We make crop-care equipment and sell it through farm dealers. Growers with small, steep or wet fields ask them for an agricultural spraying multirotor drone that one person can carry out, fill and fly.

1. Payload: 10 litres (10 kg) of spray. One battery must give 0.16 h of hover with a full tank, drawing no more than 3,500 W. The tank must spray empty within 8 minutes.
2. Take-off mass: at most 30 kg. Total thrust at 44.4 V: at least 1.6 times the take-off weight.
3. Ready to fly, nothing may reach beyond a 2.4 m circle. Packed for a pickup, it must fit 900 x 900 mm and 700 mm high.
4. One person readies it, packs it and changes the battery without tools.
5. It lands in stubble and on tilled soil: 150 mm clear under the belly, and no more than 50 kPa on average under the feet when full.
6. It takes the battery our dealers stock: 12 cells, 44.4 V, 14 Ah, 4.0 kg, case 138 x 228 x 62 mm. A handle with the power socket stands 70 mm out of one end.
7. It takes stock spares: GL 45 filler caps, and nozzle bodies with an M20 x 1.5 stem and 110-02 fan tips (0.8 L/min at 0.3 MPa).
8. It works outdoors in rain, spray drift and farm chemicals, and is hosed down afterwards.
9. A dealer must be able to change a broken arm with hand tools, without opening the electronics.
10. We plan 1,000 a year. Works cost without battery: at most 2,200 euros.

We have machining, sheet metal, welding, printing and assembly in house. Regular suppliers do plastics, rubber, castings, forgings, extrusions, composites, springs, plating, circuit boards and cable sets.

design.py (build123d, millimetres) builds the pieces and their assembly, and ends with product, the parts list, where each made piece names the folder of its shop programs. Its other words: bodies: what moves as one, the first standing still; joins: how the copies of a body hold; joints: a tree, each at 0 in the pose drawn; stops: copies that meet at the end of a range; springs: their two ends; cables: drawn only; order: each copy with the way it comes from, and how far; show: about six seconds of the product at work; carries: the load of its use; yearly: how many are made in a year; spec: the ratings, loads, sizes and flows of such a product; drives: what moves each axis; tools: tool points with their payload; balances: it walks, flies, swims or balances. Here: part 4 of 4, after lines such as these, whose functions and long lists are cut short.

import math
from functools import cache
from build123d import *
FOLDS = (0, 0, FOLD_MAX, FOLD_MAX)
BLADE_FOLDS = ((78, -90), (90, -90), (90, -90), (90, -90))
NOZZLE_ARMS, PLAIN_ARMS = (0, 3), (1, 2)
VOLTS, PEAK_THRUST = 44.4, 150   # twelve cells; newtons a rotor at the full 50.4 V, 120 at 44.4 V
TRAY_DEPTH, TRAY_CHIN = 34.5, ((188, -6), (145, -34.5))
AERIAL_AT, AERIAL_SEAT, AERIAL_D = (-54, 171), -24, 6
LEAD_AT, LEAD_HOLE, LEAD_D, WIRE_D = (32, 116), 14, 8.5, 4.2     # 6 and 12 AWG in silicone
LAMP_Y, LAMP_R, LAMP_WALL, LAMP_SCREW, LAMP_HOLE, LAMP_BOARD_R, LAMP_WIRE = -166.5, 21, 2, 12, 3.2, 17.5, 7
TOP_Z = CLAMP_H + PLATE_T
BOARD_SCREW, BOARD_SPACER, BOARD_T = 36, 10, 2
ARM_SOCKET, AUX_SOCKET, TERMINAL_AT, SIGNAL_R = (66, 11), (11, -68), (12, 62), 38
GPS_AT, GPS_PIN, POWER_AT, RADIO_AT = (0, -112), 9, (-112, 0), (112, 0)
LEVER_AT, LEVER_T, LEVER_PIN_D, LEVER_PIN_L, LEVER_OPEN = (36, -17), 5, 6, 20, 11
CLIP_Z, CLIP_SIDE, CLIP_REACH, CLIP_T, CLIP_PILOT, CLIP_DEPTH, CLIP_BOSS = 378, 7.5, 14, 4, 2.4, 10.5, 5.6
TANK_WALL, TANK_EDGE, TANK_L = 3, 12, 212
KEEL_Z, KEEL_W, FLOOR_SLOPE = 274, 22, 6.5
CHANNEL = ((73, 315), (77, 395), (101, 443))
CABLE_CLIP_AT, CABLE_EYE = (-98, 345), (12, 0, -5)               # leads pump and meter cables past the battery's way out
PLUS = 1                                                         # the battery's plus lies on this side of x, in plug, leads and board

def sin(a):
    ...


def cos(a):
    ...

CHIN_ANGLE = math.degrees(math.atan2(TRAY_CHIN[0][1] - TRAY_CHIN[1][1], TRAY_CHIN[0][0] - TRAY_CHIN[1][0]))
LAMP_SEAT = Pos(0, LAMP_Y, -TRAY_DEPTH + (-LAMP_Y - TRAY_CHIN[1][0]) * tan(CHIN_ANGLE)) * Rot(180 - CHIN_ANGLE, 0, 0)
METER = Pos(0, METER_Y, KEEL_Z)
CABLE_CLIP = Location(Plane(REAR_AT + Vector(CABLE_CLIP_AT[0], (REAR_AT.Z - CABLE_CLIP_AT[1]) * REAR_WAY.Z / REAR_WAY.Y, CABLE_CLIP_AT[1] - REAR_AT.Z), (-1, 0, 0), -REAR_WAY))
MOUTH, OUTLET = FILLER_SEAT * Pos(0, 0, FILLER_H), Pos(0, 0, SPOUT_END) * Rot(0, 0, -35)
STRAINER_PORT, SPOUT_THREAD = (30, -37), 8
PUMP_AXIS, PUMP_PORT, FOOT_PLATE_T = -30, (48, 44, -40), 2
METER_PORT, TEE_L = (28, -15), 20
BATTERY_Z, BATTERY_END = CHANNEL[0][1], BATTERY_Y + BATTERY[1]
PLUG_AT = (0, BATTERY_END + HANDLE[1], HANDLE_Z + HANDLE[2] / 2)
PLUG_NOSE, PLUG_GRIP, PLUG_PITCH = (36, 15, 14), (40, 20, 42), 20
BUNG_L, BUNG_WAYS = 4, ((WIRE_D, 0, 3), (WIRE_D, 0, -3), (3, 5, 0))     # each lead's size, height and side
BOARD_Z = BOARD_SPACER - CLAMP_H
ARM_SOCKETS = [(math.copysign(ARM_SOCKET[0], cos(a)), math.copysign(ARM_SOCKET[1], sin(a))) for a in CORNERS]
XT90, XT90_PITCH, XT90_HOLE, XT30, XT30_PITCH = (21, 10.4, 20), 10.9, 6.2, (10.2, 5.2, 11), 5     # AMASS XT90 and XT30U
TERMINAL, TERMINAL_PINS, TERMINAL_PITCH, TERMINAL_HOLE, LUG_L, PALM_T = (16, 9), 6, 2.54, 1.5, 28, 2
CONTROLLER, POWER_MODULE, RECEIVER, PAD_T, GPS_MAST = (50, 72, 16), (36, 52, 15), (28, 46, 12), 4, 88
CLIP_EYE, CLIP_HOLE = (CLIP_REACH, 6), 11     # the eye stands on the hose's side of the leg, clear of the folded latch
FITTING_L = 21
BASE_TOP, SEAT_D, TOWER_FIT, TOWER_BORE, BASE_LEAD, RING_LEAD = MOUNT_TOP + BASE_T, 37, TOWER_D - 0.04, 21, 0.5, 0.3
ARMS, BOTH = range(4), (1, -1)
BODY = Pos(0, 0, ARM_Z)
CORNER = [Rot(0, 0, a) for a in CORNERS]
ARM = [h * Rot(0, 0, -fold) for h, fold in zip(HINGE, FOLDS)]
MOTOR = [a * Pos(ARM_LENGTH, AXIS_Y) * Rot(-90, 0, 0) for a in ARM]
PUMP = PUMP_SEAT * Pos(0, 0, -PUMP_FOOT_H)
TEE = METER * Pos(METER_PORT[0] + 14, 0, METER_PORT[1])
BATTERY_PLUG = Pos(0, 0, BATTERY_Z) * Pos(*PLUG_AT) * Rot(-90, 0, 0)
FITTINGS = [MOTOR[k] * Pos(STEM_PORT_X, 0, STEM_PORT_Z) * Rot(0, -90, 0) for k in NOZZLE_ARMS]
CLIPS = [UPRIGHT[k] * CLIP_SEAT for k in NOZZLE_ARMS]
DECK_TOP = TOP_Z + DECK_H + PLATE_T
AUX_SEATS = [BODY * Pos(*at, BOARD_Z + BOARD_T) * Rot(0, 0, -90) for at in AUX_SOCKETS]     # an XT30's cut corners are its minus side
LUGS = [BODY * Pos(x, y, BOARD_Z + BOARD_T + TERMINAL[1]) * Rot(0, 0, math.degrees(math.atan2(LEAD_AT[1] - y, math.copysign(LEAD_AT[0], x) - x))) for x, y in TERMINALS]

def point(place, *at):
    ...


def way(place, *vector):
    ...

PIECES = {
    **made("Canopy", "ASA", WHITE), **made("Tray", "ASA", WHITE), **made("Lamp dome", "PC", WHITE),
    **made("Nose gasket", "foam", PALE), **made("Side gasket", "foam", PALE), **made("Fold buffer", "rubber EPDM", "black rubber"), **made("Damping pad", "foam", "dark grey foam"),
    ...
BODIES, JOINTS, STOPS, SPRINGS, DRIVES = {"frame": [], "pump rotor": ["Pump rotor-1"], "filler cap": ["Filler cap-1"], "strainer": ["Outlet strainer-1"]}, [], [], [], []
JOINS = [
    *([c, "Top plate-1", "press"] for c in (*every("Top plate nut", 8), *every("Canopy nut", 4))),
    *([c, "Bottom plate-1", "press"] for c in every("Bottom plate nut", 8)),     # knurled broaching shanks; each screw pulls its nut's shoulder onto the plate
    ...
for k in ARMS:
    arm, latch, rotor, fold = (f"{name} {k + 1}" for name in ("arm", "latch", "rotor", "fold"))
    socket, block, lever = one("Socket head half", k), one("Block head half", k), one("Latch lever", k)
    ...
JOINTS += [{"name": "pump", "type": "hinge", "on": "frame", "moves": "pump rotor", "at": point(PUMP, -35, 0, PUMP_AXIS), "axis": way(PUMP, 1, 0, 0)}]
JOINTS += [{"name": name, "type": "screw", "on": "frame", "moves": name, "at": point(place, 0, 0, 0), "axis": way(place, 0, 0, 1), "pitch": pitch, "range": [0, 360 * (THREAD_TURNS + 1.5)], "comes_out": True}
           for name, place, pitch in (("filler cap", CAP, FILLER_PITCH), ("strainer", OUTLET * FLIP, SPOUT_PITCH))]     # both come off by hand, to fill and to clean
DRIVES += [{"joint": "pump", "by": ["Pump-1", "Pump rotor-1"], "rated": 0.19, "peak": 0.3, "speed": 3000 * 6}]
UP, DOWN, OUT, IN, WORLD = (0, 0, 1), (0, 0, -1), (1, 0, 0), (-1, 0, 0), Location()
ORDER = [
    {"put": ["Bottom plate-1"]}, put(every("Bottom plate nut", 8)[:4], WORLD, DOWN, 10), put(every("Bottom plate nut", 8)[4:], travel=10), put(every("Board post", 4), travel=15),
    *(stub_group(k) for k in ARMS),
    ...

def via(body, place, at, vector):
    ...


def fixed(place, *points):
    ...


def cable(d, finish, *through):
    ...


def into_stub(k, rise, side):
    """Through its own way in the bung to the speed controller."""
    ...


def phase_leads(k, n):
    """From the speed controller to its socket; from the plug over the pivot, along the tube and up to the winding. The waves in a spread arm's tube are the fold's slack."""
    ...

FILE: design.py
def arm_cables(k):
    sx, sy = (math.copysign(1, v) for v in ARM_SOCKETS[k])
    at = lambda x, y, z: (sx * x, sy * y, z)
    top, out, (_, _, side), (signal, rise, _) = BOARD_Z + BOARD_T + XT90[2] * 1.5, [], BUNG_WAYS[0], BUNG_WAYS[2]
    for s, colour in ((1, "black"), (-1, "red")):
        x, y = ARM_SOCKET[0] + s * XT90_PITCH / 2, ARM_SOCKET[1]
        loop = fixed(BODY, (at(x, y, top), UP), (at(x, y, 27), UP), (at(43, y + 1 - 2 * s, 47 + 4 * s), at(-1, 0, 0)), (at(19 - 4 * s, 14 + 2 * s, 24), DOWN))
        out += [cable(WIRE_D, f"{colour} rubber", loop, fixed(BODY * CORNER[k], ((SIGNAL_R + 3, (side + 1) * s * sx * sy, 1), OUT)), into_stub(k, 0, side * s * sx * sy))]
    out += [cable(signal, "grey rubber", fixed(BODY * CORNER[k], ((SIGNAL_R, 0, BOARD_Z + BOARD_T + 7), UP), ((SIGNAL_R + 13, 0, rise + 1), OUT)), into_stub(k, rise, 0))]
    return [*out, *(c for n in (-1, 0, 1) for c in phase_leads(k, n))]


def battery_lead(s, lug):
    """From the plug's pole on side s, round a loop that lets the plug hang clear of the battery's way out, and through a grommet to its lug."""
    (x, y), z, end = LEAD_AT, BATTERY_Z + PLUG_AT[2], PLUG_AT[1] + PLUG_GRIP[2]
    turn = ((s * PLUG_PITCH / 2, end, z), ASTERN), ((s * (PLUG_PITCH / 2 + 26), end + 26, z), (s, 0, 0)), ((s * (PLUG_PITCH / 2 + 52), end, z), AHEAD)
    return cable(LEAD_D, "black rubber", fixed(WORLD, *turn, ((s * 61, 176, z + 2), (0, -1, 0.15)), ((s * 50, 133, 378), (-0.55 * s, -0.7, 1))),
                 fixed(BODY, ((s * x, y, -TRAY_DEPTH - 2), UP), ((s * x, y, -TOP_Z), UP)), fixed(lug, ((LUG_L, 0, LEAD_D / 2 + 0.8), IN)))


def round_the_tank(x):
    """Through the middle grommet, over the battery's way out to the clip behind the left horn, and forward under the tank."""
    eye, side, beside = CABLE_EYE[0] + x, CABLE_CLIP_AT[0] - CABLE_EYE[0] - x, 0.8 * x - 1.5
    return [*fixed(BODY, ((x, LEAD_AT[1] - 16, 14), (0, 1, 0)), ((beside, LEAD_AT[1], -4), DOWN), ((beside, LEAD_AT[1], -TRAY_DEPTH - 4), DOWN)),
            *fixed(WORLD, ((x - 22, 160 + x, 394), (-0.6, 1, 0)), ((-72, TANK_L + 2 + x, 392), (-1, 0.5, -0.2))), *fixed(CABLE_CLIP, ((eye, -6, CABLE_EYE[2]), (0, 1, 0)), ((eye, 6, CABLE_EYE[2]), (0, 1, 0))),
            *fixed(WORLD, ((side + 4, TANK_L + 7, 294), DOWN), ((side + 12, TANK_L - 22, KEEL_Z - 3), (0.2, -1, 0)))]


def spray_hose(n, s, *between):
    k = NOZZLE_ARMS[n]
    return cable(8, "clear", fixed(TEE, ((0, s * (TEE_L - 8), 0), (0, s, 0)), ((0, s * (TEE_L + 3), 0), (0, s, 0))), *between,
                 [via(f"arm {k + 1}", FITTINGS[n], (0, 0, z), DOWN) for z in (FITTING_L + 40, FITTING_L - 10)])


FC_Z, FC_END = DECK_TOP + PAD_T + CONTROLLER[2] / 2, CONTROLLER[1] / 2 - 4
MODULE_END, RADIO_END, AHEAD, ASTERN = POWER_MODULE[1] / 2 - 4, RECEIVER[1] / 2 - 4, (0, -1, 0), (0, 1, 0)
EYE = ((*CLIP_EYE, CLIP_T / 2), (0, 0.3, 1))

# Main rail: battery, 44.4 V (50.4 V full), 80 A in loaded hover, 146 A lasting and 252 A for seconds (4 x 63 A at 6 N m), from a keyed 300 A anti-spark plug
#     by two 6 AWG leads to the board's 300 A terminals. Plus lies on side PLUS all the way.
#   Rotors 1 to 4: each an 80 A speed controller in its stub, by two 12 AWG leads from a 90 A XT90 socket, and a three-core lead for command and telemetry (speed, current, heat, faults).
#     Three 12 AWG phase leads run to a 90 A socket in the hinge block, and from its plug to the winding. No brake or encoder.
#   Pump: 1.4 A, from the fused XT30 socket, with its speed signal in the same cable.
# 5 V rail: power module, 5 A, fed from the other XT30 socket. It supplies the flight controller, and through it both receivers, the flow meter and the status lamp.
# Battery gauge: cell voltages, current, charge and heat reach the flight controller by a CAN lead from the plug's data pins.
# Stop: disarming by radio stops the drives; pulling the battery plug cuts the main rail.
# Signal, 5 V and pump cables have several cores, and keyed plugs at the modules and the board's headers
# The clear ones are hoses: strainer to pump to flow meter, and tee to both nozzles, 1.6 L/min at 0.3 MPa; with a nozzle blocked the pump's bypass holds 0.4 MPa. Listed as cables
CABLES = [
    *(c for k in ARMS for c in arm_cables(k)), battery_lead(PLUS, LUGS[0]), battery_lead(-PLUS, LUGS[1]),
    cable(3, "black rubber", fixed(BATTERY_PLUG, ((0, 0, PLUG_GRIP[2]), UP), ((0, -14, PLUG_GRIP[2] + 26), AHEAD)), fixed(WORLD, ((3, 232, 373), AHEAD), ((6, 150, 368), AHEAD)),
          fixed(BODY, *(((2.8, LEAD_AT[1], z), UP) for z in (-TRAY_DEPTH - 4, -4)), ((6, 98, 19), AHEAD), ((6, 66, 46), UP), ((6, FC_END, FC_Z), AHEAD))),
    cable(4, "black rubber", fixed(AUX_SEATS[1], ((0, 0, XT30[2] * 1.5), UP)), fixed(BODY, ((6, -50, 19), ASTERN), ((1.4, 30, 16), ASTERN)), round_the_tank(1.4),
          fixed(WORLD, ((-100, 120, 272), (-0.3, -1, 0)), ((-150, 20, 250), AHEAD)), fixed(PUMP, ((-62, 24, PUMP_AXIS), AHEAD))),
    cable(2.4, "black rubber", fixed(BODY, ((-6, FC_END, FC_Z), ASTERN), ((-5, 66, 50), DOWN), ((-3, 72, 22), (0, 1, -1))), round_the_tank(-2),
          fixed(METER, ((-35, 72, -8), (1, -0.5, -0.1)), ((-9, 36, -14), AHEAD), ((-9, 13, -20), AHEAD))),
    cable(3.5, "black rubber", fixed(AUX_SEATS[0], ((0, 0, XT30[2] * 1.5), UP)), fixed(BODY, ((-11, -68, 32), UP), ((-36, -84, 50), (-1, -0.2, 0)), ((-95, -62, 40), (-1, 1, 0)), ((POWER_AT[0], -MODULE_END, TOP_Z + 7.5), ASTERN))),
    cable(3, "grey rubber", fixed(BODY, ((POWER_AT[0], MODULE_END, TOP_Z + 7.5), ASTERN), ((-80, 56, 56), (1, 0.3, 0.5)), ((-36, 60, FC_Z), OUT), ((-14, FC_END, FC_Z), AHEAD))),
    *(cable(1.4, f"{colour} rubber", fixed(BODY, ((RADIO_AT[0] + d, RADIO_END, TOP_Z + 6), ASTERN), ((80, 56 + d, 56), (-1, 0.3, 0.5)), ((36, 60 + d, FC_Z), IN), ((14 - d, FC_END, FC_Z), AHEAD)))
      for d, colour in ((-1.5, "black"), (0, "red"), (1.5, "white"))),
    cable(3, "black rubber", fixed(BODY, ((GPS_AT[0], GPS_AT[1] + 25, TOP_Z + GPS_MAST + 4), ASTERN), ((4, -66, 96), DOWN), ((8, -FC_END, FC_Z), ASTERN))),
    cable(4, "grey rubber", fixed(BODY, ((-3, -FC_END, FC_Z), AHEAD), ((-3, -58, 52), DOWN), ((-3, -32, 28), ASTERN), ((0, 0, BOARD_Z + BOARD_T + 7), DOWN))),

    cable(2.4, "black rubber", fixed(BODY, ((-14, -FC_END, FC_Z), AHEAD), ((-22, -120, 58), (0, -1, -0.5)), ((0, LAMP_Y, 5), DOWN)), fixed(BODY * LAMP_SEAT, ((0, 0, 0), (0, -sin(CHIN_ANGLE), cos(CHIN_ANGLE))))),
    *(cable(1.8, "black rubber", fixed(BODY, ((RADIO_AT[0] - 5, s * RADIO_END, TOP_Z + 6), (0, s, 0)), ((82, s * 72, 38), (-1, s * 1.5, 0)), ((30, s * 140, 38), (-1, s * 0.6, 0)), ((-30, s * 172, 26), (-1, 0, -0.5)),
                                       ((AERIAL_AT[0], s * AERIAL_AT[1], 5), DOWN), ((AERIAL_AT[0], s * AERIAL_AT[1], AERIAL_SEAT + 5), DOWN))) for s in BOTH),
    cable(12, "clear", fixed(OUTLET, ((STRAINER_PORT[0] - 12, 0, STRAINER_PORT[1]), OUT), ((STRAINER_PORT[0] + 2, 0, STRAINER_PORT[1]), OUT)),
          fixed(WORLD, ((58, -110, 196), AHEAD), ((43, -153, 198), (-1, -1, 0.1)), ((4, -170, 202), (-1, 0, 0.15)), ((-33, -155, 212), (-1, 1, 0.35))),
          fixed(PUMP, ((PUMP_PORT[0], -PUMP_PORT[1] - 3, PUMP_PORT[2]), ASTERN), ((PUMP_PORT[0], 12 - PUMP_PORT[1], PUMP_PORT[2]), ASTERN))),
    cable(12, "clear", fixed(PUMP, ((PUMP_PORT[0], PUMP_PORT[1] - 12, PUMP_PORT[2]), ASTERN), ((PUMP_PORT[0], PUMP_PORT[1] + 3, PUMP_PORT[2]), ASTERN)),
          fixed(WORLD, ((-68, 55, 245), (0, 1, 0.3)), ((-58, 83, 255), (1, 1, 0.3))),
          fixed(METER, ((-METER_PORT[0] - 2, 0, METER_PORT[1]), OUT), ((12 - METER_PORT[0], 0, METER_PORT[1]), OUT))),
    spray_hose(0, -1, fixed(WORLD, ((42, -90, 256), AHEAD), ((-20, -190, 263), (-1, -0.55, 0.1)), ((-92, -224, 286), (-1, 0, 0.75)), ((-150, -209, 345), (-1, 0.3, 0.9))), fixed(CLIPS[0], EYE),
               [via("arm 1", ARM[0], (62, -27, -12), (1, 0.15, 0.15))]),
    spray_hose(1, 1, fixed(WORLD, ((2, 160, 254), IN), ((-152, 116, 260), (-1, 0, 0.4)), ((-202, 140, 335), (-0.3, 0.6, 1))), fixed(CLIPS[1], EYE),
               fixed(CORNER[3], ((350, 45, 400), (1, 0.4, -0.4))), [via("arm 4", ARM[3], (200, -5, -22), (1, -0.3, 0.2))]),     # the bow beside the hinge is the slack that the spread arm takes up
]


FOLDED = [k for k in ARMS if FOLDS[k]]
OPEN_BLADES = {f"blade {k + 1}{'ab'[j]}": -angle for k in ARMS for j, angle in enumerate(BLADE_FOLDS[k])}

product = {
    "name": "Agricultural spraying quadcopter drone, 10 L",
    "yearly": 1000,
    "pieces": PIECES, "bodies": BODIES, "joins": JOINS, "joints": JOINTS, "stops": STOPS, "springs": SPRINGS, "drives": DRIVES, "cables": CABLES, "order": ORDER,
    "balances": True,
    "tools": [{"on": "Tank-1", "at": [0, 0, CHANNEL[0][1]], "payload_kg": 10}],
    "carries": [{"on": ["Tank-1"], "newtons": 100}],
    "show": [
        {"move": {f"latch {k + 1}": LEVER_OPEN for k in FOLDED}, "seconds": 0.3},
        {"move": {f"fold {k + 1}": -FOLDS[k] for k in FOLDED}, "seconds": 1.3},
        {"move": {f"latch {k + 1}": 0 for k in FOLDED}, "seconds": 0.3},
        {"move": OPEN_BLADES, "seconds": 1.1},
        {"move": {**{f"rotor {k + 1}": 1440 for k in ARMS}, "pump": 1440}, "seconds": 3, "steady": True}],
    "spec": {"grams": 16500, "volts": VOLTS, "watts": 3500, "run_hours": 0.16, "use": "outdoor, wet",
             "loads": [{"on": "Motor base-1", "newtons": PEAK_THRUST, "way": way(MOTOR[0], *UP), "at": point(MOTOR[0], 0, 0, BASE_TOP)}]},
}
